Hello,

We are a research group working on automatic car charging. For our own experiments, and those of our partner labs, we need a charging robot: a jointed arm on a table that takes a plug to a car's inlet, pushes it home and draws it out again. It should come with a dummy inlet on the same table, with room behind to wire it later. We will build 50 a year.

Plug and inlet follow SAE J3400, and our charger gives 500 V DC at 80 A. Going in may take 100 N. When home, the plug's tip can be anywhere from 550 to 880 mm ahead of the arm's upright axis, from 210 mm to one side to 90 mm to the other, and 250 to 500 mm above the table. Inlets are level, and the robot must find them itself. With the plug held still, we want to swing the middle of the arm out of a person's way.

For other experiments it carries 3 kg on an ISO 9409-1-50-4-M6 face. Our control work needs the true load at every joint. We teach by hand, and the arm must stay where it is when power is cut.

Our cabinet supplies 48 V and at most 350 W, and holds the stop button and safety relay. The labs are dry, so IP40 will do for the arm, but cars come in wet: the plug end needs IP44. On the table the robot's base may cover 320 x 440 mm, cable plugs aside. Two people carry the set, so please stay under 35 kg with the dummy inlet.

A prototype workshop will make it. Its largest print bed is 325 mm long, and there is 30,000 euro for tooling in all. We aim at 25,000 euro a robot in parts and labour.

Kind regards

## Design

**The far corner sets the arm's length**

The hardest inlet is 880 mm out, 210 mm aside and 500 mm up. I hang the tool under the wrist, with the plug's tip 172 mm ahead of the flange axis and its centreline 149 mm below the wrist axis. The wrist axis lies 88 mm behind the flange axis. At that corner it stands √(708² + 210²) − 88 = 650 mm out and 500 + 149 − 343 = 306 mm above the shoulder, or 718.9 mm away.

The upper arm is 316 mm and the forearm 384 mm, with the elbow axis 82.5 mm to one side of both. Stretched, they span 326.6 + 392.8 = 719.4 mm. On nominal sizes, that just reaches. Folded, the two 110 mm tubes lie 165 mm apart, so 55 mm stays free between them.

**Six joints or seven**

Six joints can place the plug, and would save one drive. But with the plug held still, a six-joint arm has only a few fixed postures. The brief wants the middle of the arm to swing aside meanwhile, so I add a roll joint in the upper arm.

**Seven drives from two sizes**

Each joint has a frameless 48 V motor, a 100:1 strain wave gear with a crossed roller bearing, a spring-applied brake and a drive board, all on one hollow axis. A belt drive would move motor weight toward the base, but the belts would then have to cross the roll joints.

The 3 kg load alone asks 3 × 9.81 × 0.858 = 25 N m of the shoulder at full stretch. With the arm's own weight I estimate 79 N m. A flat size 25 gear bears 47 N m, so the shoulder gets the long cup, rated 87 N m. A larger gear would change every screw circle; the long one keeps bearing plate, brake and torque flange common with the other large joints.

Shut in its barrel, a motor lasts at about 16 kPa in its air gap. The shoulder's 28 mm stack then gives 2π × 0.0205² × 0.028 × 16,000 = 1.18 N m, or 92 N m after a gear of 78% efficiency.

| Axis | Needed, N m | Gear, steady | Motor |
|---|---|---|---|
| 1 base | 21 (100 N at 210 mm) | 47 | 66 |
| 2 shoulder | 79 | 87 | 92 |
| 3 upper arm roll | 43 | 47 | 66 |
| 4 elbow | 36, or 62 for seconds | 47, 87 for seconds | 66 |
| 5 and 7 | 9 | 16 | 23 |
| 6 wrist | 17.5 for seconds | 16, 24 for seconds | 23 |

The loads of axes 3 to 7 are estimates. At the wrist, the push gives 100 N × 0.149 m = 14.9 N m, and the hand's weight adds the rest. At the nearest, lowest inlet the elbow stands 0.42 m above the plug, so the push gives it 42 N m and the forearm's weight about 20 more.

The brakes hold 1.2 × 100 = 120 N m at the large joints and 40 N m at the small ones.

Motor current would be a cheap measure of load, but gear friction hides the true value. So each output drives the next link through a 7075 flange with six gauged spokes. At 87 N m each large spoke takes 87 / (6 × 0.028) = 518 N on a section of 8 x 8 mm.

**Frames inside, covers outside**

A load-bearing outer skin would save pieces, but a lab wants to reach the boards. I put A356 frames inside and thin covers over them. Milled from solid, one shoulder frame would start as about 8 kg of aluminium, most of it chips. Sand casting with cores leaves walls of about 4.5 mm, and only joint seats, screw lugs and pads, and the base's foot are milled. Links 1 and 2 share one frame, and so do links 3 and 4: seven frames need five patterns.

The covers come in nine shapes. Nine injection moulds would take far more than the tooling money, so they are printed in ASA with 2.4 mm walls, and painted. Each link's cover splits into halves that come off with screws.

Housings, mounts and seam rings are turned from 6061, rotor shaft and wire tube from steel; all are round, and need no tooling.

**Two ways for the cables**

The charging cores are 7 mm thick and the wire tube through each joint is 10 mm inside, so two cannot pass side by side. They run outside, in a 40 mm corrugated conduit that slides through two printed holders. It is 1,600 mm long, and the controller keeps 30 mm in hand.

The arm's own harness, 5.4 mm thick, runs inside. A joint that turns 166 degrees from its middle needs 166/360 = 0.46 m of free cable if the twist is to stay under one turn a metre. A slack coil of 2 to 2.75 turns behind each joint, tied to a printed guard, gives it together with the run through the joint.

**A tool that sees the inlet and keeps water out**

A small camera sits above the plug and sights the inlet from 200 mm. The tool box is printed in flame-retardant ABS, because it holds the charging terminals. Foam gaskets, 2 mm thick and squeezed to 1.4 mm, close roof, plug and lid; O-rings close camera and conduit fitting. A black aluminium adapter joins it to the standard face, so other tools fit in its place.

Beside the flange is a grip with a guiding button and a three-position enabling switch, which is wired straight to the cabinet's relay. A keypad lies on top of the wrist.

**Base and dummy inlet**

A laser-cut steel plate 10 mm thick carries the arm and is screwed down from under the table. Its PETG covers hold by magnets and screws. The box is 392 mm long and the print bed 325 mm, so it is split in two. In it, a small converter on the terminal shroud makes the camera's 5 V from 48 V.

The plate's window under the base board is 80 mm wide and would let a wire in, so a steel lid closes it, 94 mm wide and 2 mm thick. It lies in a milled recess, which keeps its three screw heads within the plate.

The dummy inlet stands on two 40 x 40 mm profiles. A push of 100 N at 356 mm height gives 100 × 0.34 = 34 N m at the posts' feet, 17 N m each. One central M8 screw must then clamp with 17 / 0.02 = 850 N. The foot is aluminium, because a plastic one would creep and lose that preload.

**Building and servicing**

Each drive is built and closed on the bench, lowered into its frame and held by one ring of screws. The next frame follows with its torque flange, on links 2 to 4 with one half of its cover already on; then come harness and the other covers. For service the outer half covers come off and bare the boards; the base board comes out from below once the lid is off, so the table needs a 96 mm hole there. The elbows' inner halves must be sprung over a seam ring, which is awkward.

**Check against the brief**

- Inlet positions: not certain at the far upper corner. The 0.5 mm of stretch left there can go in one frame's length, at ±0.5 mm, so the upper arm must grow for this too. The conduit's longest way is estimated at 1,565 mm of the 1,570 allowed, and must be worked out again with that arm. Both are to be tested.
- Finding the inlet: to be tested.
- Arm swung aside with the plug held: missed at that corner, where the arm is straight. The upper arm must grow until the elbow stays bent there; how much has to be worked out, as it loads the shoulder and needs more conduit. Elsewhere the conduit limits the swing, which is to be tested.
- 100 N push: met for seconds; wrist and elbow cannot hold it as a steady load. Drawing out: not shown, as no force is given; the pull must be measured and set against the same gears.
- 3 kg payload: not settled. For a load centred near the face the estimate leaves 8 N m in hand at the shoulder and 4 at the upper arm roll, but the longer upper arm will take some of the shoulder's; both loads must be worked out again with it, and measured.
- J3400, 500 V, 80 A: met by the ratings of the bought plug and socket; how warm the cores grow in the conduit is to be tested.
- ISO 9409-1-50-4-M6 face: met, four M6 on a 50 mm circle, 63 mm rim, 31.5 mm recess and 6 mm pin hole.
- Load at every joint: seven gauges are in place, but their flanges also bear the links' tilting loads. The error from that must be calibrated out.
- Hand teaching: met, by grip and keypad.
- Holding without power: met, 120 against 79 N m and 40 against 17.5.
- 48 V: met for the drives and, through the converter, for the camera; missed for the enabling switch's 24 V. Can the buyer's safety relay feed it? 350 W: met by the controller. The supply lines are laid out for 8.6 A, or 413 W, so it holds them to 7.2 A, or 346 W, and the camera adds about 1 W. This may slow the arm.
- IP40: to be tested. It must keep out a 1 mm wire; over the table's hole the lid does so, as it laps the window by 7 mm all round.
- IP44: to be tested.
- Table area of the base: met, 287 x 394 mm over the covers' screw heads.
- Mass: not shown. The estimate of 29 kg leaves 10.7 for base, tool and stand, but plate, stand foot and posts alone take about 5.9 + 1.1 + 1.7 = 8.7 kg. It must be added up again, piece by piece; over 35 kg, the plate needs larger windows.
- Room to wire the inlet: met, 70 mm behind its body.
- Print bed: met; the longest print is the foot cover, 320 mm.
- Robot cost and tooling: not costed. Shared frames, printed covers and two drive sizes serve both, but the sums must be set against 25,000 and 30,000 euro before release.

One trade-off remains: the ends of travel of axes 1 and 3 are reached only with the conduit off.

One danger remains too: the controller alone keeps the joint ranges, and with a fault there a joint could strike someone or tear the 500 V conduit. A scanner must open the cabinet's safety relay when anyone comes within reach, unless the enabling switch is held. Each joint also needs a hard stop, and the conduit must be long enough for every pose that the stops allow while it is on, which may cost some travel.

**No stops yet, and an arm too short to swing**

The model that follows has no longer upper arm, no hard stops with a conduit to match, and no scanner yet. All of them hold up its release, and so do the answer on the 24 V and the cost sums.

design.py (build123d, millimetres) builds the pieces and their assembly, and ends with product, the parts list, where each made piece names the folder of its shop programs. Its other words: bodies: what moves as one, the first standing still; joins: how the copies of a body hold; joints: a tree, each at 0 in the pose drawn; couples: gears, screws, belts and cables; cables: drawn only; order: each copy with the way it comes from, and how far; show: about six seconds of the product at work; stands: false if it is held, hung or bolted down; mounted: what a wall, door or bench holds; yearly: how many are made in a year; spec: the ratings, loads, sizes and flows of such a product; drives: what moves each axis; tools: tool points with their payload; tolerances: datums, sizes and fits that matter, by piece. Part 1 of 4:

FILE: design.py
"""Seven-axis charging robot with its plug tool, base box, conduit and test inlet."""

import math
from bisect import bisect
from collections import defaultdict
from functools import cache
from itertools import accumulate
from typing import NamedTuple

from build123d import *
from build123d.topology.utils import BRepOffsetAPI_ThruSections as Lofter


# ================================================================ Axes
X, Y, Z = Vector(1, 0, 0), Vector(0, 1, 0), Vector(0, 0, 1)
SHOULDER_HEIGHT, UPPER_ARM, ELBOW_OFFSET, FOREARM, WRIST_OFFSET, FLANGE = 333, 316, 82.5, 384, 88, 107
SHOULDER_SEAM = 193  # from axis 2 to the seams of axes 1 and 3
ELBOW_SEAM = UPPER_ARM - SHOULDER_SEAM  # from axis 4 to the seams of axes 3 and 5
FOREARM_SEAM = FOREARM - ELBOW_SEAM  # from axis 6 back to the seam of axis 5
BASE_SEAM = SHOULDER_HEIGHT - SHOULDER_SEAM
HAND_SEAM = 52  # from axis 6 to the seam of axis 7
PLATE = 10  # thickness of the base plate
POSE = (6, -57, 0, -153, 0, 102, 4)
RANGES = ((-166, 166), (-105, 105), (-166, 166), (-176, -7), (-165, 165), (25, 265), (-175, 175))
SPEEDS = (150, 150, 150, 150, 301, 239, 301)
RATIO = 100
STEPS = (Pos(0, 0, SHOULDER_HEIGHT), Rot(X=-90), Pos(0, -UPPER_ARM, 0) * Rot(X=90), Pos(ELBOW_OFFSET, 0, 0) * Rot(X=90),
         Pos(-ELBOW_OFFSET, FOREARM, 0) * Rot(X=-90), Rot(X=90), Pos(WRIST_OFFSET, 0, 0) * Rot(X=90))
LINK = list(accumulate((step * Rot(Z=angle) for step, angle in zip(STEPS, POSE)), lambda a, b: a * b, initial=Pos(0, 0, PLATE) * Rot(Z=180)))

# ================================================================ Joints
# z runs along the axis toward the output, from the seam between the two links.
PITCH = {2: 0.4, 2.5: 0.45, 3: 0.5, 4: 0.7, 5: 0.8, 6: 1, 8: 1.25}
CLEAR = {2: 2.4, 2.5: 2.9, 3: 3.4, 4: 4.5, 5: 5.5, 6: 6.6, 8: 9}
HEAD = {2: 3.8, 2.5: 4.5, 3: 5.5, 4: 7, 5: 8.5, 6: 10, 8: 13}  # ISO 4762
PLAY, FRAME_PLAY, BOND, TIGHT, BEARING_PLAY = 0.03, 0.09, 0.04, 0.03, 0.02  # on a diameter: pilots, those in frames and tool flange, bonded seats, press fits, outer rings


class Size(NamedTuple):
    name: str
    face: float  # from the seam to the frame's face, on either side
    d: float  # reducer, housing flange and torque flange
    pilot: float
    circle: float  # screw circle in the frames
    m: float
    screws: int
    seat_screw: float  # length of those through reducer and housing
    rim_screw: float  # length of those through the torque flange's rim
    hub_circle: float
    hub_m: float
    hub_count: int
    hub_screw: float
    flange: float  # thickness of the housing's flange
    web: float  # thickness of the torque flange
    slot: float  # radius of the slots between its spokes
    gear: float  # pitch diameter of the strain wave gear
    stator: float  # its outside diameter
    bore: float  # and its bore
    stack: float
    brake: float  # length of the brake
    mount_screw: float
    collar: float  # depth of the frame's collar
    hold_screw: float  # length of the two that keep reducer and housing together out of the frame
    longer: float = 0  # how far a long cup moves motor and output away from the seam

    @property
    def kin(self):  # the size whose bearing plate, brake and torque flange it has
        return LARGE if self.longer else self

    @property
    def gear_flange(self):  # where the seat screws bear
        return GEAR_FLANGE + self.longer

    @property
    def gear_back(self):  # where the cup meets the output
        return GEAR_BACK + self.longer

    @property
    def hold_seat(self):  # where the holding screws bear
        return self.hold_screw - self.face + 0.5

    @property
    def front(self):  # front of the housing
        return self.flange - self.face

    @property
    def output(self):  # output face of the reducer
        return self.face - self.web

    @property
    def stack_top(self):
        return self.front - 10

    @property
    def floor(self):  # inside of the housing's rear wall
        return self.stack_top - self.stack - 5

    @property
    def back(self):  # back of the housing
        return self.floor - REAR_WALL

    @property
    def mount(self):  # where the board mount stands on the brake
        return self.back - self.brake

    @property
    def board(self):  # underside of the drive board
        return self.mount - MOUNT_HEIGHT


LARGE = Size("Large", 21, 85, 70, 77, 4, 8, 30, 16, 34, 6, 8, 16, 4, 8, 28, 63, 60, 42, 20, 12, 20, 15, 20)
SMALL = Size("Small", 17, 70, 58, 64, 3, 6, 25, 12, 28, 4, 6, 12, 3, 6, 22, 43, 50, 31, 13, 8, 16, 12, 16)
LONG_CUP, LONG_STACK = 16, 28  # the shoulder's gear is this much longer than the flat ones; its motor's stack
LONG = LARGE._replace(name="Long", face=LARGE.face + LONG_CUP / 2, longer=LONG_CUP / 2, stack=LONG_STACK, seat_screw=45, hold_screw=30)
SIZES = (LARGE, LONG, LARGE, LARGE, SMALL, SMALL, SMALL)
HUB_PILOT, HUB_SPIGOT, PILOT_DEPTH, SPOKES, SLOT_WIDTH, SLOT_ARC = 20, 5, 3, 6, 6.5, 30
DOWEL_D, DOWEL_LENGTH, DOWEL_DEPTH, DOWEL_PLAY, HUB_PIN_PLAY = 3, 8, 5.5, 0.2, 0.1
BEARING_BORE, BEARING_D, BEARING_WIDTH, BEARING_LIP, SPRING_HEIGHT = 17, 26, 5, 22.5, 0.8  # 6803, wave spring as fitted
TUBE_BEARING_D, TUBE_BEARING_WIDTH, TUBE_BEARING_LIP = 18, 4, 16.5  # 6701
PLATE_SEAL, NOSE_SEAL, SEAL_WIDTH = (17, 23), (15, 21), 3  # shaft and bore of the two seals that keep the grease in the gear
SHAFT_BORE, SHAFT_END, SHAFT_SHOULDER, ROTOR_SEAT, JOURNAL, SHAFT_NOSE = 13, 16, 19.5, 24, 17.01, -1
WIRE_TUBE, WIRE_WALL, TUBE_PLAY, TUBE_COLLAR, TUBE_FLAT, TUBE_SCREW = 12, 1, 0.02, 13.6, 0.3, (3, 4)
GEAR_SPIGOT, GEAR_FLANGE, GEAR_BACK, GENERATOR, HOLD_M = 1.5, 1, -0.5, (0.5, 7.5), 2  # GENERATOR: from the housing's front
PLATE_THICKNESS, PLATE_HUB, PLATE_PRESS, PLATE_SEAT, PLATE_WEB = 3, 30, 0.05, 4, 0.8  # PLATE_SEAT: from the housing's front to its bearing
AIR_GAP, END_TURN, REAR_WALL, REAR_HUB, BRAKE_PILOT, BRAKE_SPIGOT = 0.5, 4, 4, 3.2, 30, 2
UNIT_D, UNIT_CIRCLE, UNIT_M = 57, 51, 2.5  # brake, board mount and board, and their screws
MOUNT_HEIGHT, MOUNT_FLOOR, MOUNT_WALL, MOUNT_ROOM, MOUNT_HUB, MOUNT_RIM, BOSS_D, MOUNT_SEAT = 11, -5.5, 2.5, 42, 21, 46, 7, 4
MOUNT_ANGLE, BOARD_ANGLE, LEAD_HOLE, LEAD_IN, LEAD_NOTCH = 0, 60, 4.8, 20.5, 8  # the motor's lead leaves on +y
LEAD_WINDOW, GROMMET_SQUEEZE, SLIT = (17, 10, 3), 0.3, 0.3  # the motor's plug of 11 x 9 passes this window: length, width, corners
READER_CIRCLE, READER_THICKNESS, READER_GAP, RING_THICKNESS = 34, 2, 0.5, 2
BOARD_THICKNESS, BOARD_BORE, BOARD_HOLE = 1.6, 10, 2.7
GAUGE, GAUGE_SOCKET = (5, 0.8), (4.4, 4.3, 3.7)  # the gauge ring's width and thickness; its socket's width, length and height
BUNDLE, HAND_BUNDLE, GUIDE_BORE = 5.4, 4.2, 8  # the harness through axes 1 to 6 and through axis 7, and the bush in which it turns
GUARD_PLAY, GUARD_WALL, GUARD_HEIGHT, GUARD_POST, GUARD_HEAD, TIE_WIDTH, TIE_THICKNESS, TIE_PLAY = 0.2, 2, 8, (20, 10), 5.5, 2.5, 1, 0.25  # GUARD_POST: its width below and at the top
GUARDS = {"Large coil guard": (LARGE.pilot, 24.5, 23.5), "Tall coil guard": (SMALL.pilot, 21.5, 23.5), "Short coil guard": (SMALL.pilot, 21.5, 16.5)}  # bore that takes it, coil's radius, tie's height


class Coil(NamedTuple):
    """The harness's slack behind a joint. It is gripped at the drive board and tied at the coil's far end, and between them it is free over 1 m
    for each 360 degrees that the joint turns from its middle. The coil winds up toward the farther end of the range."""
    guard: str
    turns: float
    hand: int  # 1 if it winds counter-clockwise to its tie
    angle: float  # of the tie, over a spoke
    bundle: float = BUNDLE


COILS = (Coil("Large coil guard", 2.5, 1, 0), Coil("Large coil guard", 2.5, 1, 0), Coil("Tall coil guard", 2.75, 1, 0), Coil("Large coil guard", 2.5, 1, 60),
         Coil("Tall coil guard", 2.75, 1, 0), Coil("Short coil guard", 2, 1, 120), Coil("Short coil guard", 2.75, -1, 300, HAND_BUNDLE))
ROLL_SETBACK = 7  # axis 5 lies this far behind its seam
SEAM_RING_R, WRIST_RING_R, SEAM_RING_SEAT, SEAM_RING_LIP, SEAM_RING_PRESS, BAND_WIDTH = 51, 40.6, -3.5, 3, 0.08, 10

# ================================================================ Links
TUBE_R, WRIST_R, BARREL_R, WALL, GAP = 55, 44, 46, 2.4, 0.4  # GAP: from a seam's middle to each shell
SHOULDER_CAP, ELBOW_CAP, FOREARM_CAP, WRIST_CAP, WRIST_TOP = 129, 106, 128, 46, 79
SADDLE = 1.5  # room between a barrel and the saddle of the other link
SHOULDER_HORN, ELBOW_HORN = ((-70, -51), (70, -51), (70, -20), (-70, -20)), ((4, 11), (34, -19), (62, -40), (62, -75), (95, -75), (95, 0), (30, 30))
WRIST_HORN = ((60, 25), (52, -15), (52, -60), (90, -60), (90, 60), (60, 60))
SEAM_SCREW, SEAM_SCREW_Y, FOREARM_SEAM_SCREW = 16, 47, 15  # the shells' screws beside a seam
LUG_X, LUG_R, LUG_FRONT, LUG_BACK, LUG_ROOM, LUG_ROOT = 13, 52, 11, 31, 43.5, 6.5  # the lugs that take them
SHELL_BOSS, SHELL_RECESS, SHELL_SEAT, JOIN_SEAT, JOIN_PILOT, JOIN_DEPTH, PAINT = 9, 6.6, 2.5, 4.5, 2.3, 10, 0.04
SLEEVE_D, SLEEVE_DEPTH, SLEEVE_PLAY, SLEEVE_SLOT, SHOULDER_RIB, RIB_PLAY = 5, 1.5, 0.3, 6.6, (LONG.face - 3.5, LONG.face - 0.7, -20), 0.4  # sleeves between the halves; rib: y from, y to, z from
SHOULDER_JOINS = ((-48, -137), (97, -65), (50, -137), (14, -48), (20, 47.5))  # screws between the halves (y, z); the first two have sleeves
FOREARM_JOINS = ((-28, -195), (106, 36), (75, -180))
WRIST_JOINS = ((35, 63), (-35, 28), (-27, 62))  # (x, z)
ELBOW_BALL, SHOULDER_CROWN, CROWN_FLAT, ELBOW_CAP_SEAM = -58, (30, 21), 24, ((0, 94.5), (43, 94.5), (58, 106))
ELBOW_PART_Z, ELBOW_PART_R, ELBOW_PART_TURN = -72, 50, 64  # the elbow's halves part along a line, an arc and a line
BARREL_SCREW_ANGLE, BARREL_SCREW_Y, BARREL_FLAT, BARREL_DISH = 112.5, 26, 43, (6, 24)  # the dish round that screw: its point over the flat, and its slope in degrees
KEYPAD_D, KEYPAD_NECK, KEYPAD_SINK = 60, 50, 1
FRAME_WALL, COLLAR_R, SMALL_COLLAR_R, STOCK, DRAFT = 4.5, 44, 37, 2, 1.5  # frames
BASE_SHELL = ((63, 20), (58, 104), (55.4, 126), (TUBE_R, BASE_SEAM - GAP))  # (r, z)
FOOT, FOOT_CORNER, FOOT_HEIGHT, FOOT_BOLTS, CHANNEL, CHANNEL_DEPTH = 130, 13, 12, 104, 12, 7
FOOT_PIN, FOOT_PINS, FOOT_PIN_DEPTH, FOOT_SLOT = 6, ((20, 57), (20, -57)), 7, 8  # one stands in a hole, the other in a slot
WRIST_SLEEVE, WRIST_WEB = 8, (-12, 8)

# ================================================================ Flange and tool, z along axis 7 from axis 6
RING_SPLIT, RING_END, RING_SCREWS, RING_CIRCLE, RING_PILOT, RING_SEAT = 77, 99, 4, 79, 71, 95.5
FLANGE_D, FLANGE_CIRCLE, FLANGE_RECESS, FLANGE_PIN, FLANGE_WALL = 63, 50, 31.5, 6, 12  # ISO 9409-1-50-4-M6
SOCKET_Z, SOCKET_SEAT, SOCKET_D, SOCKET_BODY = 87, 43, 12, 11
SOCKET_THREAD, SOCKET_WALL, SOCKET_NUT, SOCKET_FLAT = 8, 7, 3, (18, 3)  # the flat for its shoulder: length and corners
GRIP_ANGLE, GRIP_OUTLINE, BUTTON_OUTLINE = 135, ((36, 63), (46, 63), (75, 76), (75, 97), (36, 97)), ((52, 71), (70, 79), (70, 93.5), (52, 94.5))  # (r, z)
GRIP_WIDTH, BUTTON_DEPTH, GRIP_SCREW_Z, GRIP_SEAT, GRIP_LEAD, GRIP_LEAD_AT = 26, 6, 82, 62, 8, (57, 90)  # the buttons' plugs, of 7 x 3.2 at most, pass its lead holes
INLINE_AT, INLINE_LENGTH, INLINE_HEIGHT, INLINE_PITCH, INLINE_POLES = (31, 210), 12, 4, 1.25, {"Enabling socket": 4, "Guiding socket": 2}  # radius and angle on the wrist ring
FUSE_WIDTH = 5  # its holder lies on those sockets
ADAPTER, ADAPTER_FLATS = 16, 70
ADAPTER_SEAT, ADAPTER_SPIGOT, ADAPTER_SCREWS, ADAPTER_THREAD, TOOL_EARTH, EARTH_SLOT = 8, 3, (54, 21), 9, (-18, 0), (49, 13)
TOOL_BACK, TOOL_STEP, TOOL_FRONT, TOOL_WIDTH, TOOL_TOP, TOOL_BOTTOM, TOOL_EDGE = -38, 36, 110, 60, 114, 176, 2
TOOL_WALL, TOOL_ROOF, TOOL_NOSE_WALL, LID, LID_SEAT, LID_BOSS, LID_SKIRT, LID_PLAY, LID_STOP, NOSE_PILOT = 5, 5, 18, 5, 2.5, 11, 1.5, 0.3, 6, 16.6
GASKET, GASKET_ROOM, GASKET_WIDTH, GASKET_PLAY, ROOF_GASKET = 2, 1.4, 3, 0.25, (67.5, 55.5)  # closed-cell foam, free and squeezed; the roof's over its flats and across
CAMERA_RING, CAMERA_GLAND, FITTING_RING, FITTING_GROOVE = (8, 1.5), (10.3, 2.1), (36, 2), (2.6, 1.5)  # O-rings: bore and cord; diameter and length; width and depth
GLAND_LEAD_IN = (11.2, 1.3)  # the cone ahead of the camera's gland: its mouth and length
PLUG_Z, PLUG_LENGTH, PLUG_NOSE, PLUG_NOTCH, TOOL_FITTING = 149, 62, 42, (-4, 8, 10), (52, 149)  # the nose goes into the inlet; its notch: up, width, depth
CAMERA_Z, CAMERA_D, CAMERA_EARS, CAMERA_SCREWS, CAMERA_SEAT = 121, 8, (26, 9, 2), 18, 3
PLUG_FLANGE, PLUG_SCREWS, PLUG_BODY, PLUG_SEAT = (54, 42, 6), (45, 33), (34, 26, 30), 3
PLUG_LOBE, PLUG_CHIN = (8.5, 6, 12), (-5, 13)  # SAE J3400 nose, 41 x 36: across, up and radius of its lobes; up and radius of its chin
PLUG_PINS = ((9.5, 6, 9), (-9.5, 6, 9), (0, -10, 4), (7.5, -8, 3), (-7.5, -8, 3))  # across, up, diameter
LID_SCREWS = [(x, y) for x in (-29, 20, 88) for y in (-21, 21)]

# ================================================================ Conduit, base box and test stand
CONDUIT_LENGTH, CONDUIT_SPARE, CONDUIT_BEND = 1600, 30, 75  # between its fittings; what the controller keeps in hand; its least radius
PARKING = ((-880, -210, 250), (-550, 90, 500))  # the corners of the room in which the plug's tip finds a level inlet
CONDUIT_D, FITTING_M, FITTING_D, FITTING_LENGTH, SOCKET_M, SOCKET_LENGTH, NUT_HEIGHT, FITTING_THREAD = 40, 32, 46, 24, 20, 20.5, 5, 11
HOLDER_Z, HOLDER_REACH, HOLDER_WIDTH, HOLDER_THICKNESS, HOLDER_LAP, HOLDER_TONGUE, HOLDER_SCREWS, HOLDER_FLARE = -95, 105, 53, 16, (76, 96), 28, (83, 20), 3
STRAP_WIDTH, STRAP_THICKNESS, STRAP_LIFT = 8, 1.3, 2
BOX_X, BOX_HALF, BOX_HEIGHT, BOX_SPLIT, BOX_EDGE, BOX_WALL = (17, 205), 196, 136, 72, 8, 3
COVER_X, COVER_HALF, COVER_HEIGHT, CONDUIT_AT, CONDUIT_HOLE = -80, 160, 35, (152, 135), 47
POST_INSET, POST_D, FRONT_POST_Y, PLATE_INSET, MAGNET, PAD_WIDTH, PAD_PLAY = 10, 15, -100, 4, (10, 3), 10, 0.1
FRONT_SCREW_Y, REAR_SCREW_X, COVER_SCREW_Y, SERVICE_WINDOW, EARTH_AT = -172, (42, 120), 90, 80, (152, 78)
PLATE_WINDOWS, ANCHORS = ((111, -135, 132, 76), (118, 0, 66, 116)), ((175, 70), (175, -70), (-45, 115), (-45, -115))
BRACKET_X, BRACKET_Y, BRACKET_TOP, BRACKET_T, BRACKET_LEGS, BRACKET_SCREWS = (48, 187), 172, 96, 3, (20, 66), ((60, 185), (170, 185))
TABLE_PIN, TABLE_PINS = 8, ((180, 0), (-60, 0))
SERVICE_LID, SERVICE_RECESS = (94, 87, 2), 5.5  # the lid's diameter, screw circle and thickness; how deep the plate is milled for it
CONVERTER = (14, 24, 22, 62)  # thickness, width, z from, z to
SHROUD_X, SHROUD_Y, SHROUD_WALL, SHROUD_BOSS, SHROUD_PLAY, SHROUD_LIFT, SHROUD_LEAD = (124, 180), 108.5, 2.5, 9, 0.3, 0.8, (132, 76, 3)  # the camera lead's hole: y, z, diameter
ARM_SOCKET, DC_SOCKET = (90, 42), (152, 48)  # (x, z)
BAY_TOP, BAY_PLAY, BAYONET = 86, 0.5, (2.5, 1.5, 5)  # the sockets' bay; their studs: diameter, height, from the rim
STAND_AT, POST, POST_Y, POST_SINK, STAND_FOOT = (-644, -12), 40, 88, 4, (252, 88, 20)
INLET_BOX_X, INLET_BOX_WIDTH, INLET_BOX_Z, INLET_Z, INLET_R, INLET_TAB = (-38, 47), 226, (293, 421), 356, 35, (56, 47)
STAND_ANCHORS, ANCHOR_THREAD = 64, 12  # across the foot
INLET_COVER, POST_SLOT, POST_LIP, POST_CORE = (45, 116), 8.2, 4.3, 6.8  # the cover's depth and width
INLET_WALL, INLET_ROOF, COVER_WALL, INLET_SCREWS, POST_SCREWS, POST_SEAT, COVER_SCREWS = 14, 8, 4, (84, 50), 80, 10, (90, 114)


# ================================================================ Sculpted forms
# A form gives, for any point, its distance from the form's face (negative inside) and the face's normal.
def rod(a, b, r, r_end=None):
    """Round bar with ball ends from a to b."""
    (i, j, k), span, taper = [q - p for p, q in zip(a, b)], math.dist(a, b) ** 2 or 1, (r_end or r) - r

    def form(p):
        x, y, z = p[0] - a[0], p[1] - a[1], p[2] - a[2]
        t = min(max((x * i + y * j + z * k) / span, 0), 1)
        far = math.hypot(x := x - t * i, y := y - t * j, z := z - t * k) or 1e-9
        return far - r - t * taper, (x / far, y / far, z / far)
    return form


def ball(at, r):
    return rod(at, at, r)


def flat(at, normal):
    """All that lies behind a plane."""
    i, j, k = Vector(normal).normalized()
    return lambda p: ((p[0] - at[0]) * i + (p[1] - at[1]) * j + (p[2] - at[2]) * k, (i, j, k))


def hollow(form):
    def other(p):
        far, (i, j, k) = form(p)
        return -far, (-i, -j, -k)
    return other


def joined(one, two, radius):
    """Both forms, with a fillet in the corner between them."""
    def form(p):
        (a, m), (b, n) = one(p), two(p)
        u, v, c = radius - a, radius - b, max(m[0] * n[0] + m[1] * n[1] + m[2] * n[2], -0.95)
        if u <= c * v or v <= c * u or c > 0.99999:
            return (a, m) if a < b else (b, n)
        out = [((u - c * v) * i + (v - c * u) * j) / (1 - c * c) for i, j in zip(m, n)]
        far = math.sqrt((u * u + v * v - 2 * c * u * v) / (1 - c * c))
        return radius - far, [w / far for w in out]
    return form


def webbed(one, two, reach):
    """Two forms that barely touch, with a web between them."""
    def form(p):
        (a, m), (b, n) = one(p), two(p)
        share = min(max(0.5 + (b - a) / reach / 2, 0), 1)
        slope = [share * i + (1 - share) * j for i, j in zip(m, n)]
        steep = math.hypot(*slope) or 1e-9
        return (b + (a - b) * share - reach * share * (1 - share)) / max(steep, 0.3), [s / steep for s in slope]
    return form


def trimmed(one, two, radius):
    """What both forms share, with its edge rounded."""
    return hollow(joined(hollow(one), hollow(two), radius))


def barrel(x, r, back, cap, crown, edge, r_cap=None):
    """Joint barrel along y at x, from its flat back to a crowned cap."""
    tube = trimmed(rod((x, back, 0), (x, cap, 0), r, r_cap), flat((0, back, 0), (0, -1, 0)), 14)
    return trimmed(tube, ball((x, cap - crown, 0), crown), edge)


def raised(form, height, lean):
    """The form with its +y half lifted by height, on sides that lean in."""
    def other(p):
        lift = min(max(p[1], 0), height)
        far, normal = form((p[0], p[1] - lift, p[2]))
        return far + lean * lift, normal
    return other


def tube(rows):
    """Oval tube along z through rows (z, y from, y to, half its width in x), which guide it as a spline's poles do."""
    heights, poles = [r[0] for r in rows], [r[1:] for r in (rows[0], *rows, rows[-1])]

    def row(z):
        k = min(max(bisect(heights, z) - 1, 0), len(rows) - 2)
        t = min(max((z - heights[k]) / (heights[k + 1] - heights[k]), 0), 1)
        a, b, c, d = (1 - t) ** 3, 3 * t ** 3 - 6 * t * t + 4, -3 * t ** 3 + 3 * t * t + 3 * t + 1, t ** 3
        return [(a * p + b * q + c * r + d * s) / 6 for p, q, r, s in zip(*poles[k:k + 4])]

    def form(p):
        (y0, y1, half), (u0, u1, wider) = row(p[2]), row(p[2] + 1)
        a, b = p[0] / half, (2 * p[1] - y0 - y1) / (y1 - y0)
        size = math.hypot(a, b) or 1e-9
        slope = (a / half / size, 2 * b / (y1 - y0) / size, math.hypot(p[0] / wider, (2 * p[1] - u0 - u1) / (u1 - u0)) - size)
        steep = max(math.hypot(*slope), 1 / 60)
        return (size - 1) / steep, [s / steep for s in slope]
    return form


def onto(form, p, inset):
    """The nearest point that lies inset under the form's face."""
    for _ in range(4):
        far, (i, j, k) = form(p)
        far += inset
        p = (p[0] - far * i, p[1] - far * j, p[2] - far * k)
        if abs(far) < 0.15:
            break
    return p


def met(form, start, ray, inset=0, reach=1):
    """Where a ray from inside meets the form's face."""
    for _ in range(25):
        far = form(point := [c + reach * w for c, w in zip(start, ray)])[0] + inset
        reach -= max(far, -15)
        if abs(far) < 0.1:
            break
    return onto(form, point, inset)


def evened(points, count):
    """So many points at even steps along a chain of points."""
    run = [0, *accumulate(math.dist(a, b) for a, b in zip(points, points[1:]))]
    spots = [(min(bisect(run, s := run[-1] * k / (count - 1)), len(points) - 1), s) for k in range(count)]
    return [[u + (v - u) * (s - run[i - 1]) / (run[i] - run[i - 1] or 1) for u, v in zip(points[i - 1], points[i])] for i, s in spots]


def section(form, centre, axis, side, cone, inset, count):
    """The points where a cone of rays about the axis meets the form's face."""
    plane, out, on = Plane(centre, x_dir=side - axis * side.dot(axis), z_dir=axis), math.sin(math.radians(cone)), math.cos(math.radians(cone))
    start, ways = tuple(centre), list(zip(plane.x_dir, plane.y_dir, axis))
    turns = [2 * math.pi * k / count for k in range(count)]
    return [met(form, start, [(u * math.cos(t) + v * math.sin(t)) * out + w * on for u, v, w in ways], inset) for t in turns]


def sections(form, spine, side, inset=0, closed=True, rings=48, count=56):
    """Even sections of a form along a spine of (point, direction) stations; a closed one ends in a dome."""
    net, stations, side = [], [(Vector(at), Vector(way).normalized()) for at, way in spine], Vector(side)
    for (a, m), (b, n) in zip(stations, stations[1:]):
        many = math.ceil(((b - a).length + m.get_angle(n)) / 12)
        net += [section(form, a + (b - a) * (k / many), (m + (n - m) * (k / many)).normalized(), side, 90, inset, count) for k in range(many)]
    net += [section(form, *stations[-1], side, cone, inset, count) for cone in (range(90, 1, -11) if closed else [90])]
    for _ in range(3):
        net = [[onto(form, p, inset) for p in ring] for ring in zip(*(evened(line, rings) for line in zip(*net)))]
        net = [[onto(form, p, inset) for p in evened([*ring, ring[0]], count + 1)[:-1]] for ring in net]
    net = [[Vector(p) for p in ring] for ring in net]
    for k in (0, -1):  # the end sections are flat
        middle = sum(net[k], Vector()) / count
        normal = (net[k][0] - middle).cross(net[k][count // 4] - middle).normalized()
        net[k] = [p - normal * (p - middle).dot(normal) for p in net[k]]
    return net


def lofted(*form, **how):
    """A smooth solid through the sections, each kept in its own sense of turning."""
    skin = Lofter(True, False)
    skin.CheckCompatibility(False)
    for ring in sections(*form, **how):
        skin.AddWire(Wire([Edge.make_spline(ring, periodic=True, parameters=list(range(len(ring) + 1)))]).wrapped)
    return Solid(skin.Shape())


# Links 1 and 2: a tube along z that leans over into the barrel of axis 2, which lies along y.
SHOULDER_ROWS = [(-200, -55, 55, 55), (-175, -55, 55, 55), (-150, -55, 55, 55), (-125, -57, 64, 55), (-100, -45, 82, 55), (-75, -17, 100, 55),
                 (-50, -4, 115, 55), (-25, 0, 125, 55), (0, 4, 125, 54), (25, 14, 106, 40), (50, 45, 65, 10)]
SHOULDER_SKIN = (joined(trimmed(tube(SHOULDER_ROWS), flat((0, 0, 35), Z), 5), barrel(0, TUBE_R, -20, SHOULDER_CAP, 95, 32, 52), 25),
                 [((0, 0, -SHOULDER_SEAM - 4), Z), ((0, 0, -135), Z), ((0, 58, -5), Z)], X)
SHOULDER_FRAME_ROWS = [(-200, -44, 44, 44), (-175, -44, 44, 44), (-150, -41, 41, 43), (-125, -43, 43, 43), (-100, -38, 64, 43), (-75, -4, 84, 43),
                       (-50, 22, 96, 42), (-25, 24, 98, 41), (0, 26, 96, 39), (25, 36, 84, 26), (50, 52, 64, 6)]
SHOULDER_FRAME = (joined(trimmed(tube(SHOULDER_FRAME_ROWS), flat((0, 0, 25), Z), 8), barrel(0, COLLAR_R, 2, 102, 200, 14), 12),
                  [((0, 0, -SHOULDER_SEAM + 6), Z), ((0, 0, -130), Z), ((0, 55, -5), Z)], X)
# Links 3 and 4: a ball-ended tube along z, a neck, and the barrel of axis 4.
ELBOW_SKIN = (joined(joined(rod((0, 0, -300), (0, 0, ELBOW_BALL), TUBE_R), rod((8, 4, -52), (ELBOW_OFFSET, 26, 0), 44), 25),
                     barrel(ELBOW_OFFSET, TUBE_R + 1, -22, ELBOW_CAP, 130, 12, 48), 20),
              [((0, 0, -ELBOW_SEAM - 4), Z), ((0, 0, -105), Z), ((10, 8, -58), (0.5, 0, 0.87)), ((75, 42, -5), (0.83, 0, 0.56))], Y)
ELBOW_FRAME = (joined(joined(rod((0, 0, -140), (0, 0, ELBOW_BALL), 45, 42), raised(rod((26, 0, -41), (ELBOW_OFFSET, 0, 0), 32), 20, 0.08), 12),
                      barrel(ELBOW_OFFSET, 46, -16, 74, 300, 12, 43), 10),
               [((0, 0, -ELBOW_SEAM + 6), Z), ((0, 0, -100), Z), ((10, 4, -56), (0.5, 0, 0.87)), ((75, 26, -5), (0.83, 0, 0.56))], Y)
# Link 5: a tube that narrows to a blade beside the wrist, and the barrel of axis 6.
BLADE_ROWS = [(-290, -55, 55, 55), (-265, -55, 55, 55), (-240, -55, 55, 55), (-215, -51, 63, 53), (-190, -36, 78, 47), (-165, -2, 92, 39), (-140, 35, 103, 32),
              (-115, 54, 111, 29), (-90, 60, 117, 29), (-65, 62, 121, 30), (-40, 62, 125, 32), (-15, 62, 126, 34), (10, 66, 120, 30), (35, 80, 100, 10)]
FOREARM_BEND = [((0, 0, -240), Z), ((0, 78, -128), Z), ((0, 90, -75), Z), ((0, 78, -10), (0, -0.7, 0.7)), ((0, 38, 0), -Y)]
FOREARM_SKIN = (joined(trimmed(tube(BLADE_ROWS), flat((0, 0, 25), Z), 5), barrel(0, BARREL_R, -30, FOREARM_CAP, 70, 26), 20),
                [((0, 0, -FOREARM_SEAM - 4), Z), *FOREARM_BEND, ((0, 6, 0), -Y)], X)
BLADE_FRAME_ROWS = [(-290, -37, 37, 37), (-265, -37, 37, 37), (-240, -37, 37, 37), (-215, -34, 46, 37), (-190, -16, 58, 34), (-165, 16, 78, 29), (-140, 47, 95, 24),
                    (-115, 63, 103, 22), (-90, 68, 109, 22), (-65, 68, 111, 22), (-40, 66, 108, 24), (-15, 62, 98, 26), (10, 62, 88, 22), (35, 68, 78, 8)]
FOREARM_FRAME = (joined(trimmed(tube(BLADE_FRAME_ROWS), flat((0, 0, 15), Z), 8), barrel(0, SMALL_COLLAR_R + 1, -30, 95, 200, 14), 12),
                 [((0, 0, -FOREARM_SEAM + 4), Z), *FOREARM_BEND, ((0, 10, 0), -Y)], X)
# Link 6: the can of axis 7 along z, and the cap of axis 6, which lies along y.
CAN_ROWS = [(z, -r, r, r) for z, r in ((-75, 44), (-60, 44), (-45, 44), (-30, 42), (-15, 43), (0, 44), (15, 44), (30, 43), (45, 41), (60, 39), (75, 36), (90, 32))]
WRIST_SKIN = (joined(webbed(trimmed(tube(CAN_ROWS), flat((0, 0, WRIST_TOP), Z), 7), barrel(WRIST_OFFSET, BARREL_R, -18, WRIST_CAP, 110, 14), 26),
                     rod((16, 6, 46), (75, 10, 0), 29), 15),
              [((0, 0, -HAND_SEAM - 4), Z), ((0, 0, -44), Z), ((42, 8, 12), (0.45, 0, 0.9))], Y)


# ================================================================ Features that recur
def chamfered(points):
    """An outline's points; a third number breaks that corner."""
    out = []
    for before, (*at, last), after in zip(points[-1:] + points[:-1], [(*p, 0)[:3] for p in points], points[1:] + points[:1]):
        out += [tuple(a + (b - a) * last / math.dist(at, to[:2]) for a, b in zip(at, to)) for to in ((before, after) if last else (after,))]
    return out


def half_section(points, plane=Plane.XY):
    """A sketch of (r, z) points, to be revolved about the plane's z."""
    return Face(Wire.make_polygon([plane.from_local_coords((r, 0, z)) for r, z in chamfered(list(points))]))


def turned(points, plane=Plane.XY, mode=Mode.ADD):
    return revolve(half_section(points, plane), Axis(plane.origin, plane.z_dir), mode=mode)


def ring(inside, outside, z0, z1, edge=0):
    """The half section of a plain ring, by its diameters."""
    return [(inside / 2, z0, edge), (outside / 2, z0, edge), (outside / 2, z1, edge), (inside / 2, z1, edge)]


def circle_of(d, count, start=0):
    return [(d / 2 * math.cos(a), d / 2 * math.sin(a)) for a in (math.radians(start + 360 * k / count) for k in range(count))]


def corners(a, b):
    return [(i * a / 2, j * b / 2) for i, j in ((1, 1), (-1, 1), (-1, -1), (1, -1))]


def pins(points, d, z0, z1, plane=Plane.XY):
    """Cylinders along the plane's z, between two heights."""
    return [Solid.make_cylinder(d / 2, abs(z1 - z0), Plane(plane.from_local_coords((x, y, min(z0, z1))), plane.x_dir, plane.z_dir)) for x, y in points]


def holes(points, d, z0, z1, plane=Plane.XY):
    add(pins(points, d, z0, z1, plane), mode=Mode.SUBTRACT)


def blind_threads(points, m, top, depth, plane=Plane.XY):
    """Threads down from top, drilled two pitches deeper."""
    holes(points, m, top, top - depth, plane)
    holes(points, m - PITCH[m], top, top - depth - 2 * PITCH[m], plane)


def reamed(points, d, top, depth, plane=Plane.XY):
    holes(points, d, top, top - depth, plane)
    holes(points, round(d - 0.2, 1), top, top - depth - 0.6, plane)


MIDDLE = [(0, 0)]


def mouth(at, out):
    """Where a joint meets a link: origin in the seam, z out of the link."""
    return Plane(at, x_dir=X, z_dir=out)


BASE_MOUTH = mouth((0, 0, BASE_SEAM), Z)
SHOULDER_END, SHOULDER_SIDE = mouth((0, 0, -SHOULDER_SEAM), -Z), mouth((0, 0, 0), -Y)
ELBOW_END, ELBOW_SIDE = mouth((0, 0, -ELBOW_SEAM), -Z), mouth((ELBOW_OFFSET, 0, 0), -Y)
FOREARM_END, FOREARM_SIDE = mouth((0, 0, -FOREARM_SEAM), -Z), mouth((0, 0, 0), -Y)
WRIST_END, WRIST_SIDE = mouth((0, 0, -HAND_SEAM), -Z), mouth((WRIST_OFFSET, 0, 0), -Y)
ELBOW_ROLL, FOREARM_ROLL = ELBOW_END.offset(-ROLL_SETBACK), FOREARM_END.offset(ROLL_SETBACK)
HAND_MOUTH = mouth((0, 0, HAND_SEAM), -Z)


def seam_screws(end, depth=SEAM_SCREW):
    """Planes on the lugs' sides, z outward, one for each shell screw beside a seam."""
    return [Plane(end.from_local_coords((side * LUG_X, y, -depth)), x_dir=Y, z_dir=X * side) for side in (1, -1) for y in (SEAM_SCREW_Y, -SEAM_SCREW_Y)]


BARREL_SCREW = Plane(ELBOW_SIDE.origin + Y * BARREL_SCREW_Y, x_dir=Y, z_dir=X.rotate(Axis.Y, -BARREL_SCREW_ANGLE)).offset(BARREL_FLAT)
WRIST_BACK = SMALL.face + SMALL.collar
WRIST_SCREWS = [Plane((WRIST_OFFSET, WRIST_BACK, side * SMALL.circle / 2), x_dir=X, z_dir=Y) for side in (1, -1)]


# ================================================================ Frames: sand castings that carry the joints
def collar(size, outside, bore=None):
    """Half section of the collar behind a joint's face, with a sloping back."""
    inside, back = (bore or size.pilot) / 2 - STOCK, -size.face - size.collar
    return [(inside, 0), (outside, 0), (outside, back - (outside - inside) / 3), (inside, back)]


def drafted(plane, pull, top, bottom):
    """Keeps what lies between two heights, with draft on both faces from the parting."""
    fall = 2 * LUG_R * math.tan(math.radians(DRAFT))
    with BuildSketch(Plane(plane.origin, pull, pull.cross(plane.z_dir))) as roof:
        Polygon((0, bottom), (2 * LUG_R, bottom + fall), (2 * LUG_R, top - fall), (0, top), (-2 * LUG_R, top - fall), (-2 * LUG_R, bottom + fall), align=None)
    extrude(roof.sketch, 3 * LUG_R, both=True, mode=Mode.INTERSECT)


def lug_pad(end, r, back, pull=X):
    """The oval cast pad from which a collar and its two lugs are milled."""
    with BuildPart() as pad:
        with BuildSketch(end):
            Ellipse(r + 3, LUG_R + 4)
            Circle(r - 3, mode=Mode.SUBTRACT)
        extrude(amount=-2 * back)
        drafted(end, pull, -7, 0.5 - back)
    return pad.part


@cache
def lug_outline(r):
    """A collar with its two lugs, as milled."""
    with BuildSketch() as outline:
        Circle(LUG_R)
        Rectangle(2 * LUG_X, 3 * LUG_R, mode=Mode.INTERSECT)
        Circle(r)
        fillet([v for v in outline.vertices() if abs(abs(v.X) - LUG_X) < 1e-6 and math.hypot(v.X, v.Y) < r + 1], LUG_ROOT)
    return outline.sketch


def mill_lugs(end, r, front, back):
    with BuildSketch() as waste:
        Circle(LUG_R + 5)
        add(lug_outline(r), mode=Mode.SUBTRACT)
    extrude(end.offset(-back) * waste.sketch, back + 12, dir=end.z_dir, mode=Mode.SUBTRACT)
    holes(MIDDLE, 2 * LUG_R + 8, -front, 12, end)


def mill_seat(side, size, room):
    """Face, pilot bore and screw circle for a joint."""
    holes(MIDDLE, 2 * room, -size.face, 30, side)
    turned([(0, 0), (size.pilot / 2 + 0.5, 0), (size.pilot / 2 + 0.5, -size.face), (size.pilot / 2, -size.face - 0.5),
            (size.pilot / 2, -size.face - size.collar - 2), (0, -size.face - size.collar - 2)], side, Mode.SUBTRACT)
    blind_threads(seat_screws(size), size.m, -size.face, seat_thread(size), side)
    reamed(seat_dowel(size), DOWEL_D - TIGHT, -size.face, DOWEL_DEPTH + 0.5, side)


def seat_screws(size):
    return circle_of(size.circle, size.screws)


def seat_dowel(size, way=1):
    return circle_of(size.circle, 1, way * 180 / size.screws)


def seat_thread(size):
    return max(size.seat_screw - size.face - size.gear_flange, size.rim_screw - size.web) + 2


def mill_end(end, size=LARGE):
    """A large joint's seat between two lugs."""
    mill_lugs(end, COLLAR_R, LUG_FRONT, LUG_BACK)
    with BuildSketch() as between:
        Circle(LUG_R + 4)
        Rectangle(2 * LUG_X, 3 * LUG_R, mode=Mode.SUBTRACT)
    extrude(end.offset(-LARGE.face) * between.sketch, LARGE.face, dir=end.z_dir, mode=Mode.SUBTRACT)
    mill_seat(end, size, LUG_ROOM)


def tap_lugs(end, depth=SEAM_SCREW):
    for side in seam_screws(end, depth):
        blind_threads(MIDDLE, 3, 0, LUG_THREAD, side)


def saddle(size, r, grown=0):
    """Half section of the room that a frame leaves for the other link's barrel and its shell."""
    deep = size.face - STOCK + grown
    return [(0, 40), (r + 0.8 + grown, 40), (r + 2 + grown, 0), (r + grown, -deep), (0, -deep - 0.5)]


class Casting(NamedTuple):
    """A cored frame as it leaves the sand: its outside, its room, the windows that the core's prints leave, and pads."""
    outside: Part
    room: Part
    windows: list
    pads: list = []


SHOULDER_WINDOWS, ELBOW_WINDOWS, FOREARM_WINDOWS = (60, 76), (60, 76), (42, 60)  # along the tube and behind the barrel: the drive boards, the harness and the key pass them
CORE_VENT = (62, 22)  # y and diameter of the print on top of the shoulder's barrel
ELBOW_SADDLE, WRIST_SADDLE = TUBE_R + 5, BARREL_R + 4
FOREARM_LUG_BACK, LUG_THREAD, BARREL_PAD = FOREARM_SEAM_SCREW + 5, 8, 14
SHOULDER_ROOM, ELBOW_ROOM, SMALL_ROOM = 54, 47, 41  # radii to which the seats are faced


def cored(form, collars, **how):
    with BuildPart() as room:
        add(lofted(*form, inset=FRAME_WALL, rings=34, count=40, **how))
        for points, plane in collars:
            turned(points, plane, Mode.SUBTRACT)
    return lofted(*form, rings=34, count=40, **how), room.part


def solid_of(points, plane):
    return Solid.revolve(half_section(points, plane), 360, Axis(plane.origin, plane.z_dir))


def seat_print(side, r, face):
    """A core print that stands on a seat and leaves STOCK on its face."""
    return solid_of([(0, STOCK - face), (r, STOCK - face), (r + 1, 20), (0, 22)], side)


def bore_core(side, size, bore=None):
    return pins(MIDDLE, (bore or size.pilot) - 2 * STOCK + 0.2, 20, -size.face - size.collar - 3, side)


@cache
def shoulder_casting():
    windows = [seat_print(SHOULDER_SIDE, SHOULDER_ROOM - 2, LONG.face), *bore_core(SHOULDER_END, LARGE), *bore_core(SHOULDER_SIDE, LONG),
               *pins(MIDDLE, SHOULDER_WINDOWS[0], -130, -44.5), *pins(MIDDLE, SHOULDER_WINDOWS[1], -85, -125, SHOULDER_SIDE), *pins([(0, CORE_VENT[0])], CORE_VENT[1], 30, 58)]
    return Casting(*cored(SHOULDER_FRAME, [(collar(LARGE, 48), SHOULDER_END), (collar(LONG, 48), SHOULDER_SIDE)]), windows,
                   [lug_pad(SHOULDER_END, COLLAR_R, LUG_BACK)])


@cache
def elbow_casting():
    windows = [*bore_core(ELBOW_END, LARGE, SMALL.pilot), *bore_core(ELBOW_SIDE, LARGE), *pins(MIDDLE, ELBOW_WINDOWS[0], ELBOW_BALL, 5), *pins(MIDDLE, ELBOW_WINDOWS[1], -55, -90, ELBOW_SIDE),
               solid_of(saddle(LARGE, ELBOW_SADDLE), ELBOW_SIDE), Solid.make_box(40, 48, 32, Plane((0, -30, -27)))]
    collars = [(collar(LARGE, 48, SMALL.pilot), ELBOW_END), (collar(LARGE, 44), ELBOW_SIDE), (saddle(LARGE, ELBOW_SADDLE, FRAME_WALL + STOCK), ELBOW_SIDE)]
    return Casting(*cored(ELBOW_FRAME, collars), windows, [lug_pad(ELBOW_END, COLLAR_R, LUG_BACK, Y)])


@cache
def forearm_casting():
    windows = [*bore_core(FOREARM_ROLL, SMALL), *bore_core(FOREARM_SIDE, SMALL), *pins(MIDDLE, FOREARM_WINDOWS[0], -225, -135), *pins(MIDDLE, FOREARM_WINDOWS[1], -75, -125, FOREARM_SIDE)]
    return Casting(*cored(FOREARM_FRAME, [(collar(SMALL, 42), FOREARM_ROLL), (collar(SMALL, 42), FOREARM_SIDE)], closed=False), windows,
                   [lug_pad(FOREARM_END, SMALL_COLLAR_R, FOREARM_LUG_BACK)])


@cache
def wrist_casting():
    face, back = -HAND_SEAM + SMALL.face, -HAND_SEAM + SMALL.face + SMALL.collar
    with BuildPart() as outside:
        turned(ring(0, 2 * SMALL_COLLAR_R, face - 6, WRIST_SLEEVE + 4))
        drafted(Plane.XY, Y, WRIST_SLEEVE + 4, face - 4)
        turned([(0, 0), (SMALL_COLLAR_R + 1, 0), (SMALL_COLLAR_R, -WRIST_BACK), (0, -WRIST_BACK)], WRIST_SIDE)
        with BuildSketch(Plane.XZ):
            Polygon((10, WRIST_WEB[0]), (WRIST_OFFSET, WRIST_WEB[0] - 2), (WRIST_OFFSET, 30), (WRIST_OFFSET / 2, WRIST_WEB[1] - 1), (10, WRIST_WEB[1] - 4), align=None)
        extrude(amount=-WRIST_BACK, taper=2)
    with BuildPart() as room:
        inside = SMALL_COLLAR_R - FRAME_WALL
        turned([(0, face - 16), (SMALL.pilot / 2 - STOCK, face - 16), (SMALL.pilot / 2 - STOCK, back), (inside, back + 2), (inside, WRIST_SLEEVE - 0.2),
                (SMALL_COLLAR_R + 3, WRIST_SLEEVE + 0.2), (SMALL_COLLAR_R + 3, WRIST_SLEEVE + 12), (0, WRIST_SLEEVE + 13)])
    with BuildPart() as slab:  # the room for the forearm's barrel
        with BuildSketch(WRIST_SIDE):
            Rectangle(2 * WRIST_SADDLE, 2 * WRIST_SADDLE)
        extrude(amount=SMALL.face - STOCK, both=True, taper=DRAFT)
    windows = [*pins(MIDDLE, SMALL.pilot - 2 * STOCK, 0, -WRIST_BACK - 10, WRIST_SIDE), slab.part]
    return Casting(outside.part, room.part, windows)


def as_cast(casting):
    add(casting.outside)
    for window in casting.windows:
        add(window, mode=Mode.SUBTRACT)
    add(casting.room, mode=Mode.SUBTRACT)
    for pad in casting.pads:
        add(pad)


@cache
def base_casting():
    top, under = BASE_SEAM - LUG_FRONT + STOCK, BASE_SEAM - LARGE.face - LARGE.collar
    with BuildPart() as casting:
        with BuildSketch(Plane.XY.offset(-STOCK)):
            RectangleRounded(FOOT, FOOT, FOOT_CORNER)
        extrude(amount=FOOT_HEIGHT + STOCK, taper=2)
        turned([(0, 0), (57.5, 0), (LUG_R + 1, top), (0, top)])
        fillet([e for e in casting.edges().filter_by(GeomType.CIRCLE) if abs(e.center().Z - FOOT_HEIGHT) < 0.01 and e.radius > 50], 4)
    bore = LARGE.pilot / 2 - STOCK
    room = [(0, -18), (49, -18), (52.5, -STOCK), (48.5, under - 12, 4), (bore + 0.5, under), (bore - 0.5, top), (bore - 3, top + 16), (0, top + 16)]
    return Casting(casting.part, solid_of(room, Plane.XY), [])


def make_base_frame():
    with BuildPart() as frame:
        as_cast(base_casting())
        split(bisect_by=Plane.XY)
        mill_end(BASE_MOUTH)
        tap_lugs(BASE_MOUTH)
        holes(corners(FOOT_BOLTS, FOOT_BOLTS), CLEAR[8], 0, FOOT_HEIGHT)
        reamed(MIDDLE, FOOT_PIN + PLAY, 0, FOOT_PIN_DEPTH, mouth(FOOT_PINS[0], -Z))
        with BuildSketch():
            with Locations(FOOT_PINS[1]):
                SlotOverall(FOOT_SLOT, FOOT_PIN + PLAY, rotation=90)
        extrude(amount=FOOT_PIN_DEPTH, mode=Mode.SUBTRACT)
        with Locations((-FOOT / 2, 0, 0)):  # the harness leaves under the foot
            Box(FOOT / 2, CHANNEL, 2 * CHANNEL_DEPTH, mode=Mode.SUBTRACT)
    return frame.part


def make_shoulder_frame():
    with BuildPart() as frame:
        as_cast(shoulder_casting())
        mill_end(SHOULDER_END)
        tap_lugs(SHOULDER_END)
        mill_seat(SHOULDER_SIDE, LONG, SHOULDER_ROOM)
    return frame.part


def make_elbow_frame():
    """Its end takes the large torque flange of axis 3, or, one step deeper, the small motor of axis 5."""
    with BuildPart() as frame:
        as_cast(elbow_casting())
        mill_end(ELBOW_END, LARGE._replace(collar=PILOT_DEPTH - 2))
        tap_lugs(ELBOW_END)
        mill_seat(ELBOW_ROLL, SMALL, LARGE.pilot / 2 - 1)
        mill_seat(ELBOW_SIDE, LARGE, ELBOW_ROOM)
        holes(MIDDLE, BARREL_PAD, 0, 8, BARREL_SCREW)
        holes(MIDDLE, 3, 0, -10, BARREL_SCREW)
    return frame.part


def make_forearm_frame():
    with BuildPart() as frame:
        as_cast(forearm_casting())
        mill_lugs(FOREARM_END, SMALL_COLLAR_R, SMALL.face - ROLL_SETBACK, FOREARM_LUG_BACK)
        tap_lugs(FOREARM_END, FOREARM_SEAM_SCREW)
        mill_seat(FOREARM_ROLL, SMALL, SMALL_COLLAR_R)
        mill_seat(FOREARM_SIDE, SMALL, SMALL_ROOM)
    return frame.part


def make_wrist_frame():
    with BuildPart() as frame:
        as_cast(wrist_casting())
        mill_seat(WRIST_END, SMALL, SMALL_ROOM)
        mill_seat(WRIST_SIDE, SMALL, SMALL_ROOM)
        for side in WRIST_SCREWS:
            holes(MIDDLE, 3, 0, -SMALL.collar, side)
    return frame.part

# ================================================================ Shells, cut from the skins
def shell(skin, end, side, barrel_r, fixings, joins, horn=(), back=GAP, ribs=(), opening=None, sleeves=2, **how):
    """A link's whole shell. fixings: planes where it is screwed to its frame; joins: planes where its halves are screwed together;
    horn: an outline (x, z) that is cut from the saddle's tips, so that the other link passes; opening: the diameter of the barrel's mouth."""
    def saddle_room(grown):
        with BuildSketch(Plane.XZ.offset(-back - grown)) as outline:
            with Locations((side.origin.X, 0)):
                Circle(barrel_r + SADDLE + grown)
            if horn:
                add(Face(Wire.make_polygon(horn).offset_2d(grown, Kind.INTERSECTION) if grown else Wire.make_polygon(horn)))
        return [Solid.extrude(face, Y * -80) for face in outline.sketch.faces()]

    with BuildPart() as room:
        add(lofted(*skin, inset=WALL, **how))
        add(saddle_room(WALL), mode=Mode.SUBTRACT)
        add([*bosses(skin[0], fixings, joins), *ribs], mode=Mode.SUBTRACT)
    with BuildPart() as whole:
        add(lofted(*skin, **how))
        add([*saddle_room(0), *pins(MIDDLE, 3 * TUBE_R, -GAP, 20, end)], mode=Mode.SUBTRACT)
        add(room.part, mode=Mode.SUBTRACT)
        add([*pins(MIDDLE, opening or 2 * (barrel_r - WALL - 0.8), 0, -back - WALL - 1, side), *screw_ways(skin[0], fixings, joins, sleeves)], mode=Mode.SUBTRACT)
    return whole.part


def toward_wall(form, at):
    """A screw's plane with its x toward the wall that it runs along; None if it stands square to the wall."""
    normal = Vector(form(tuple(at.origin))[1])
    return Plane(at.origin, normal - at.z_dir * normal.dot(at.z_dir), at.z_dir) if normal.dot(at.z_dir) < 0.6 else None


def bosses(form, fixings, joins):
    """Each has a web to the wall that it runs along."""
    def boss(at, foot):
        side = toward_wall(form, at)
        with BuildSketch((side or at).offset(foot)) as outline:
            SlotCenterPoint((5, 0), (10, 0), SHELL_BOSS) if side else Circle(SHELL_BOSS / 2)
        return Solid.extrude(outline.sketch.face(), at.z_dir * 80)
    return [boss(at, PAINT) for at in fixings] + [boss(at, -JOIN_DEPTH - 1.5) for at in joins]


def screw_ways(form, fixings, joins, sleeves=0):
    def way(at, seat, tail):
        r, side = SHELL_RECESS / 2, toward_wall(form, at)
        hole = solid_of([(0, 70), (r, 70), (r, seat - PAINT), (CLEAR[3] / 2, seat - PAINT), *tail], at)
        if not side:
            return hole
        lip = next(z / 4 for z in range(280) if form(tuple(side.from_local_coords((r, 0, z / 4))))[0] > 0) - 2.5  # the recess's lip is blunt
        with BuildSketch(Plane(side.from_local_coords((0, 0, lip + 15)), side.z_dir, side.x_dir)) as notch:
            SlotOverall(30, SHELL_RECESS - 0.4)
        return hole.fuse(Solid.extrude(notch.sketch.face(), side.x_dir * 10))

    def slot(at):  # the second sleeve stands in a slot that points at the first
        with BuildSketch(Plane(at.offset(0.2).origin, at.origin - joins[0].origin, at.z_dir)) as outline:
            SlotOverall(SLEEVE_SLOT, 2 * loose + 0.1)
        return Solid.extrude(outline.sketch.face(), at.z_dir * (floor - 0.3))

    pilot, loose, floor = [(JOIN_PILOT / 2, -JOIN_DEPTH), (0, -JOIN_DEPTH)], (SLEEVE_D + SLEEVE_PLAY) / 2, -SLEEVE_DEPTH - SLEEVE_PLAY
    sleeve = [(CLEAR[3] / 2, SLEEVE_DEPTH), (SLEEVE_D / 2, SLEEVE_DEPTH), (SLEEVE_D / 2, 0.3), (loose, 0.1), (loose, floor), (JOIN_PILOT / 2, floor)]
    return ([way(at, SHELL_SEAT, [(CLEAR[3] / 2, -1), (0, -1)]) for at in fixings] + [way(at, JOIN_SEAT, sleeve + pilot) for at in joins[:sleeves]]
            + [way(at, JOIN_SEAT, [(CLEAR[3] / 2, -1), (JOIN_PILOT / 2, -1.5), *pilot]) for at in joins[sleeves:]] + [slot(at) for at in joins[1:sleeves]])


def across(places, side=X):
    return [Plane((0, y, z), x_dir=Y, z_dir=side) for y, z in places]


ELBOW_SLANT = Z.rotate(Axis.Y, ELBOW_PART_TURN)  # the parting's way through the barrel
ELBOW_LIFT = ELBOW_SLANT.cross(Y)  # the way in which the outer half comes off
ELBOW_BEND = Vector(ELBOW_PART_R, 0, ELBOW_PART_Z) + ELBOW_LIFT * ELBOW_PART_R
ELBOW_JOINS = [*(Plane((2, y, ELBOW_BALL), x_dir=Y, z_dir=-X) for y in (48, -48)), Plane(ELBOW_BEND + ELBOW_SLANT * 108.5 + Y * 13, x_dir=Y, z_dir=ELBOW_LIFT)]
WRIST_JOIN_PLANES = [Plane((x, GAP, z), x_dir=X, z_dir=-Y) for x, z in WRIST_JOINS]
SHELL_FIXINGS = {"Base": seam_screws(BASE_MOUTH), "Shoulder": seam_screws(SHOULDER_END), "Elbow": [*seam_screws(ELBOW_END), BARREL_SCREW],
                 "Forearm": seam_screws(FOREARM_END, FOREARM_SEAM_SCREW), "Wrist": WRIST_SCREWS}
SHELL_JOINS = {"Shoulder": across(SHOULDER_JOINS[:-1]) + across(SHOULDER_JOINS[-1:], -X), "Elbow": ELBOW_JOINS, "Forearm": across(FOREARM_JOINS), "Wrist": WRIST_JOIN_PLANES}


@cache
def shoulder_shell():
    """A rib in its barrel stands round the rim of the joint, and takes the push of a hand."""
    y0, y1, low = SHOULDER_RIB
    with BuildPart() as rib:
        turned(ring(LARGE.d + RIB_PLAY, 3 * TUBE_R, -y1, -y0), SHOULDER_SIDE)
        split(bisect_by=Plane.XY.offset(low))
    return shell(SHOULDER_SKIN, SHOULDER_END, SHOULDER_SIDE, TUBE_R, SHELL_FIXINGS["Shoulder"], SHELL_JOINS["Shoulder"], SHOULDER_HORN, ribs=rib.solids())


@cache
def elbow_shell():
    """The screw on its barrel stands in a dish."""
    def dish(under):
        point, rise = BARREL_DISH[0] - under, 15 * math.tan(math.radians(BARREL_DISH[1]))
        return solid_of([(0, point), (15, point + rise), (0, point + rise)], BARREL_SCREW)

    with BuildPart() as whole:
        add(shell(ELBOW_SKIN, ELBOW_END, ELBOW_SIDE, TUBE_R, SHELL_FIXINGS["Elbow"], SHELL_JOINS["Elbow"], ELBOW_HORN, ribs=[dish(WALL)], sleeves=0))
        add(dish(0), mode=Mode.SUBTRACT)
    return whole.part


@cache
def forearm_shell():
    """Its far end closes round the reducer of axis 6, which takes the push of a hand."""
    return shell(FOREARM_SKIN, FOREARM_END, FOREARM_SIDE, BARREL_R, SHELL_FIXINGS["Forearm"], SHELL_JOINS["Forearm"], back=BAND_WIDTH + GAP, opening=SMALL.d + RIB_PLAY / 2, closed=False, rings=70)


@cache
def wrist_shell():
    with BuildPart() as whole:
        add(shell(WRIST_SKIN, WRIST_END, WRIST_SIDE, BARREL_R, SHELL_FIXINGS["Wrist"], SHELL_JOINS["Wrist"], WRIST_HORN, rings=56, count=96))
        turned([(0, WRIST_TOP + 2), (KEYPAD_D / 2 + 0.2, WRIST_TOP + 2), (KEYPAD_D / 2 + 0.2, WRIST_TOP - KEYPAD_SINK), (KEYPAD_NECK / 2 + 0.2, WRIST_TOP - KEYPAD_SINK),
                (KEYPAD_NECK / 2 + 0.2, WRIST_TOP - 6), (0, WRIST_TOP - 6)], mode=Mode.SUBTRACT)
        with Locations((WRIST_OFFSET / 2, GAP, 2)):  # the frame's web passes here as the cap goes on
            Box(24, 2 * WALL, 36, align=(Align.CENTER, Align.MIN, Align.CENTER), mode=Mode.SUBTRACT)
    return whole.part


# Long pieces are drawn turned, so that they lie along the machine's bed.
ON_BED = {"Forearm lower shell": Rot(X=90), "Forearm upper shell": Rot(X=90), "Front box": Rot(Z=90), "Foot cover": Rot(Z=90), "Stand foot": Rot(Z=90)}


def half(whole, parting, mode, name=None):
    """What lies inside or outside a block."""
    turn = ON_BED.get(name, Pos())
    with BuildPart() as piece:
        add(turn * whole)
        add(turn * parting, mode=mode)
    return piece.part


PLUS_X = Solid.make_box(200, 600, 800, Plane((0, -300, -400)))
SHOULDER_PARTING = PLUS_X - (Solid.make_cone(*SHOULDER_CROWN, 30, SHOULDER_SIDE.offset(-SHOULDER_CAP - 5)) - Pos(X=CROWN_FLAT) * PLUS_X)  # the crown goes on last, with the front half
PLUS_Y = Solid.make_box(600, 200, 800, Plane((-300, GAP, -400)))


@cache
def elbow_parting():
    start, far = Vector(0, 0, ELBOW_PART_Z), ELBOW_BEND + ELBOW_SLANT * 200
    edges = [Edge.make_tangent_arc(start, Z, ELBOW_BEND), *Wire.make_polygon([ELBOW_BEND, far, (far.X, 0, -200), (0, 0, -200), start], close=False).edges()]
    cap = solid_of([*ELBOW_CAP_SEAM, (0, ELBOW_CAP + 10)], Plane(ELBOW_SIDE.origin, x_dir=ELBOW_LIFT, z_dir=Y))  # it goes on with the outer half
    return Solid.extrude(Face(Wire(edges)).translate(Y * -100), Y * (95 + ELBOW_CAP)) - cap


def make_shoulder_back_shell():
    return half(shoulder_shell(), SHOULDER_PARTING, Mode.INTERSECT)


def make_shoulder_front_shell():
    return half(shoulder_shell(), SHOULDER_PARTING, Mode.SUBTRACT)


def make_elbow_inner_shell():
    return half(elbow_shell(), elbow_parting(), Mode.INTERSECT)


def make_elbow_outer_shell():
    return half(elbow_shell(), elbow_parting(), Mode.SUBTRACT)


def make_forearm_lower_shell():
    return half(forearm_shell(), PLUS_X, Mode.INTERSECT, "Forearm lower shell")


def make_forearm_upper_shell():
    return half(forearm_shell(), PLUS_X, Mode.SUBTRACT, "Forearm upper shell")
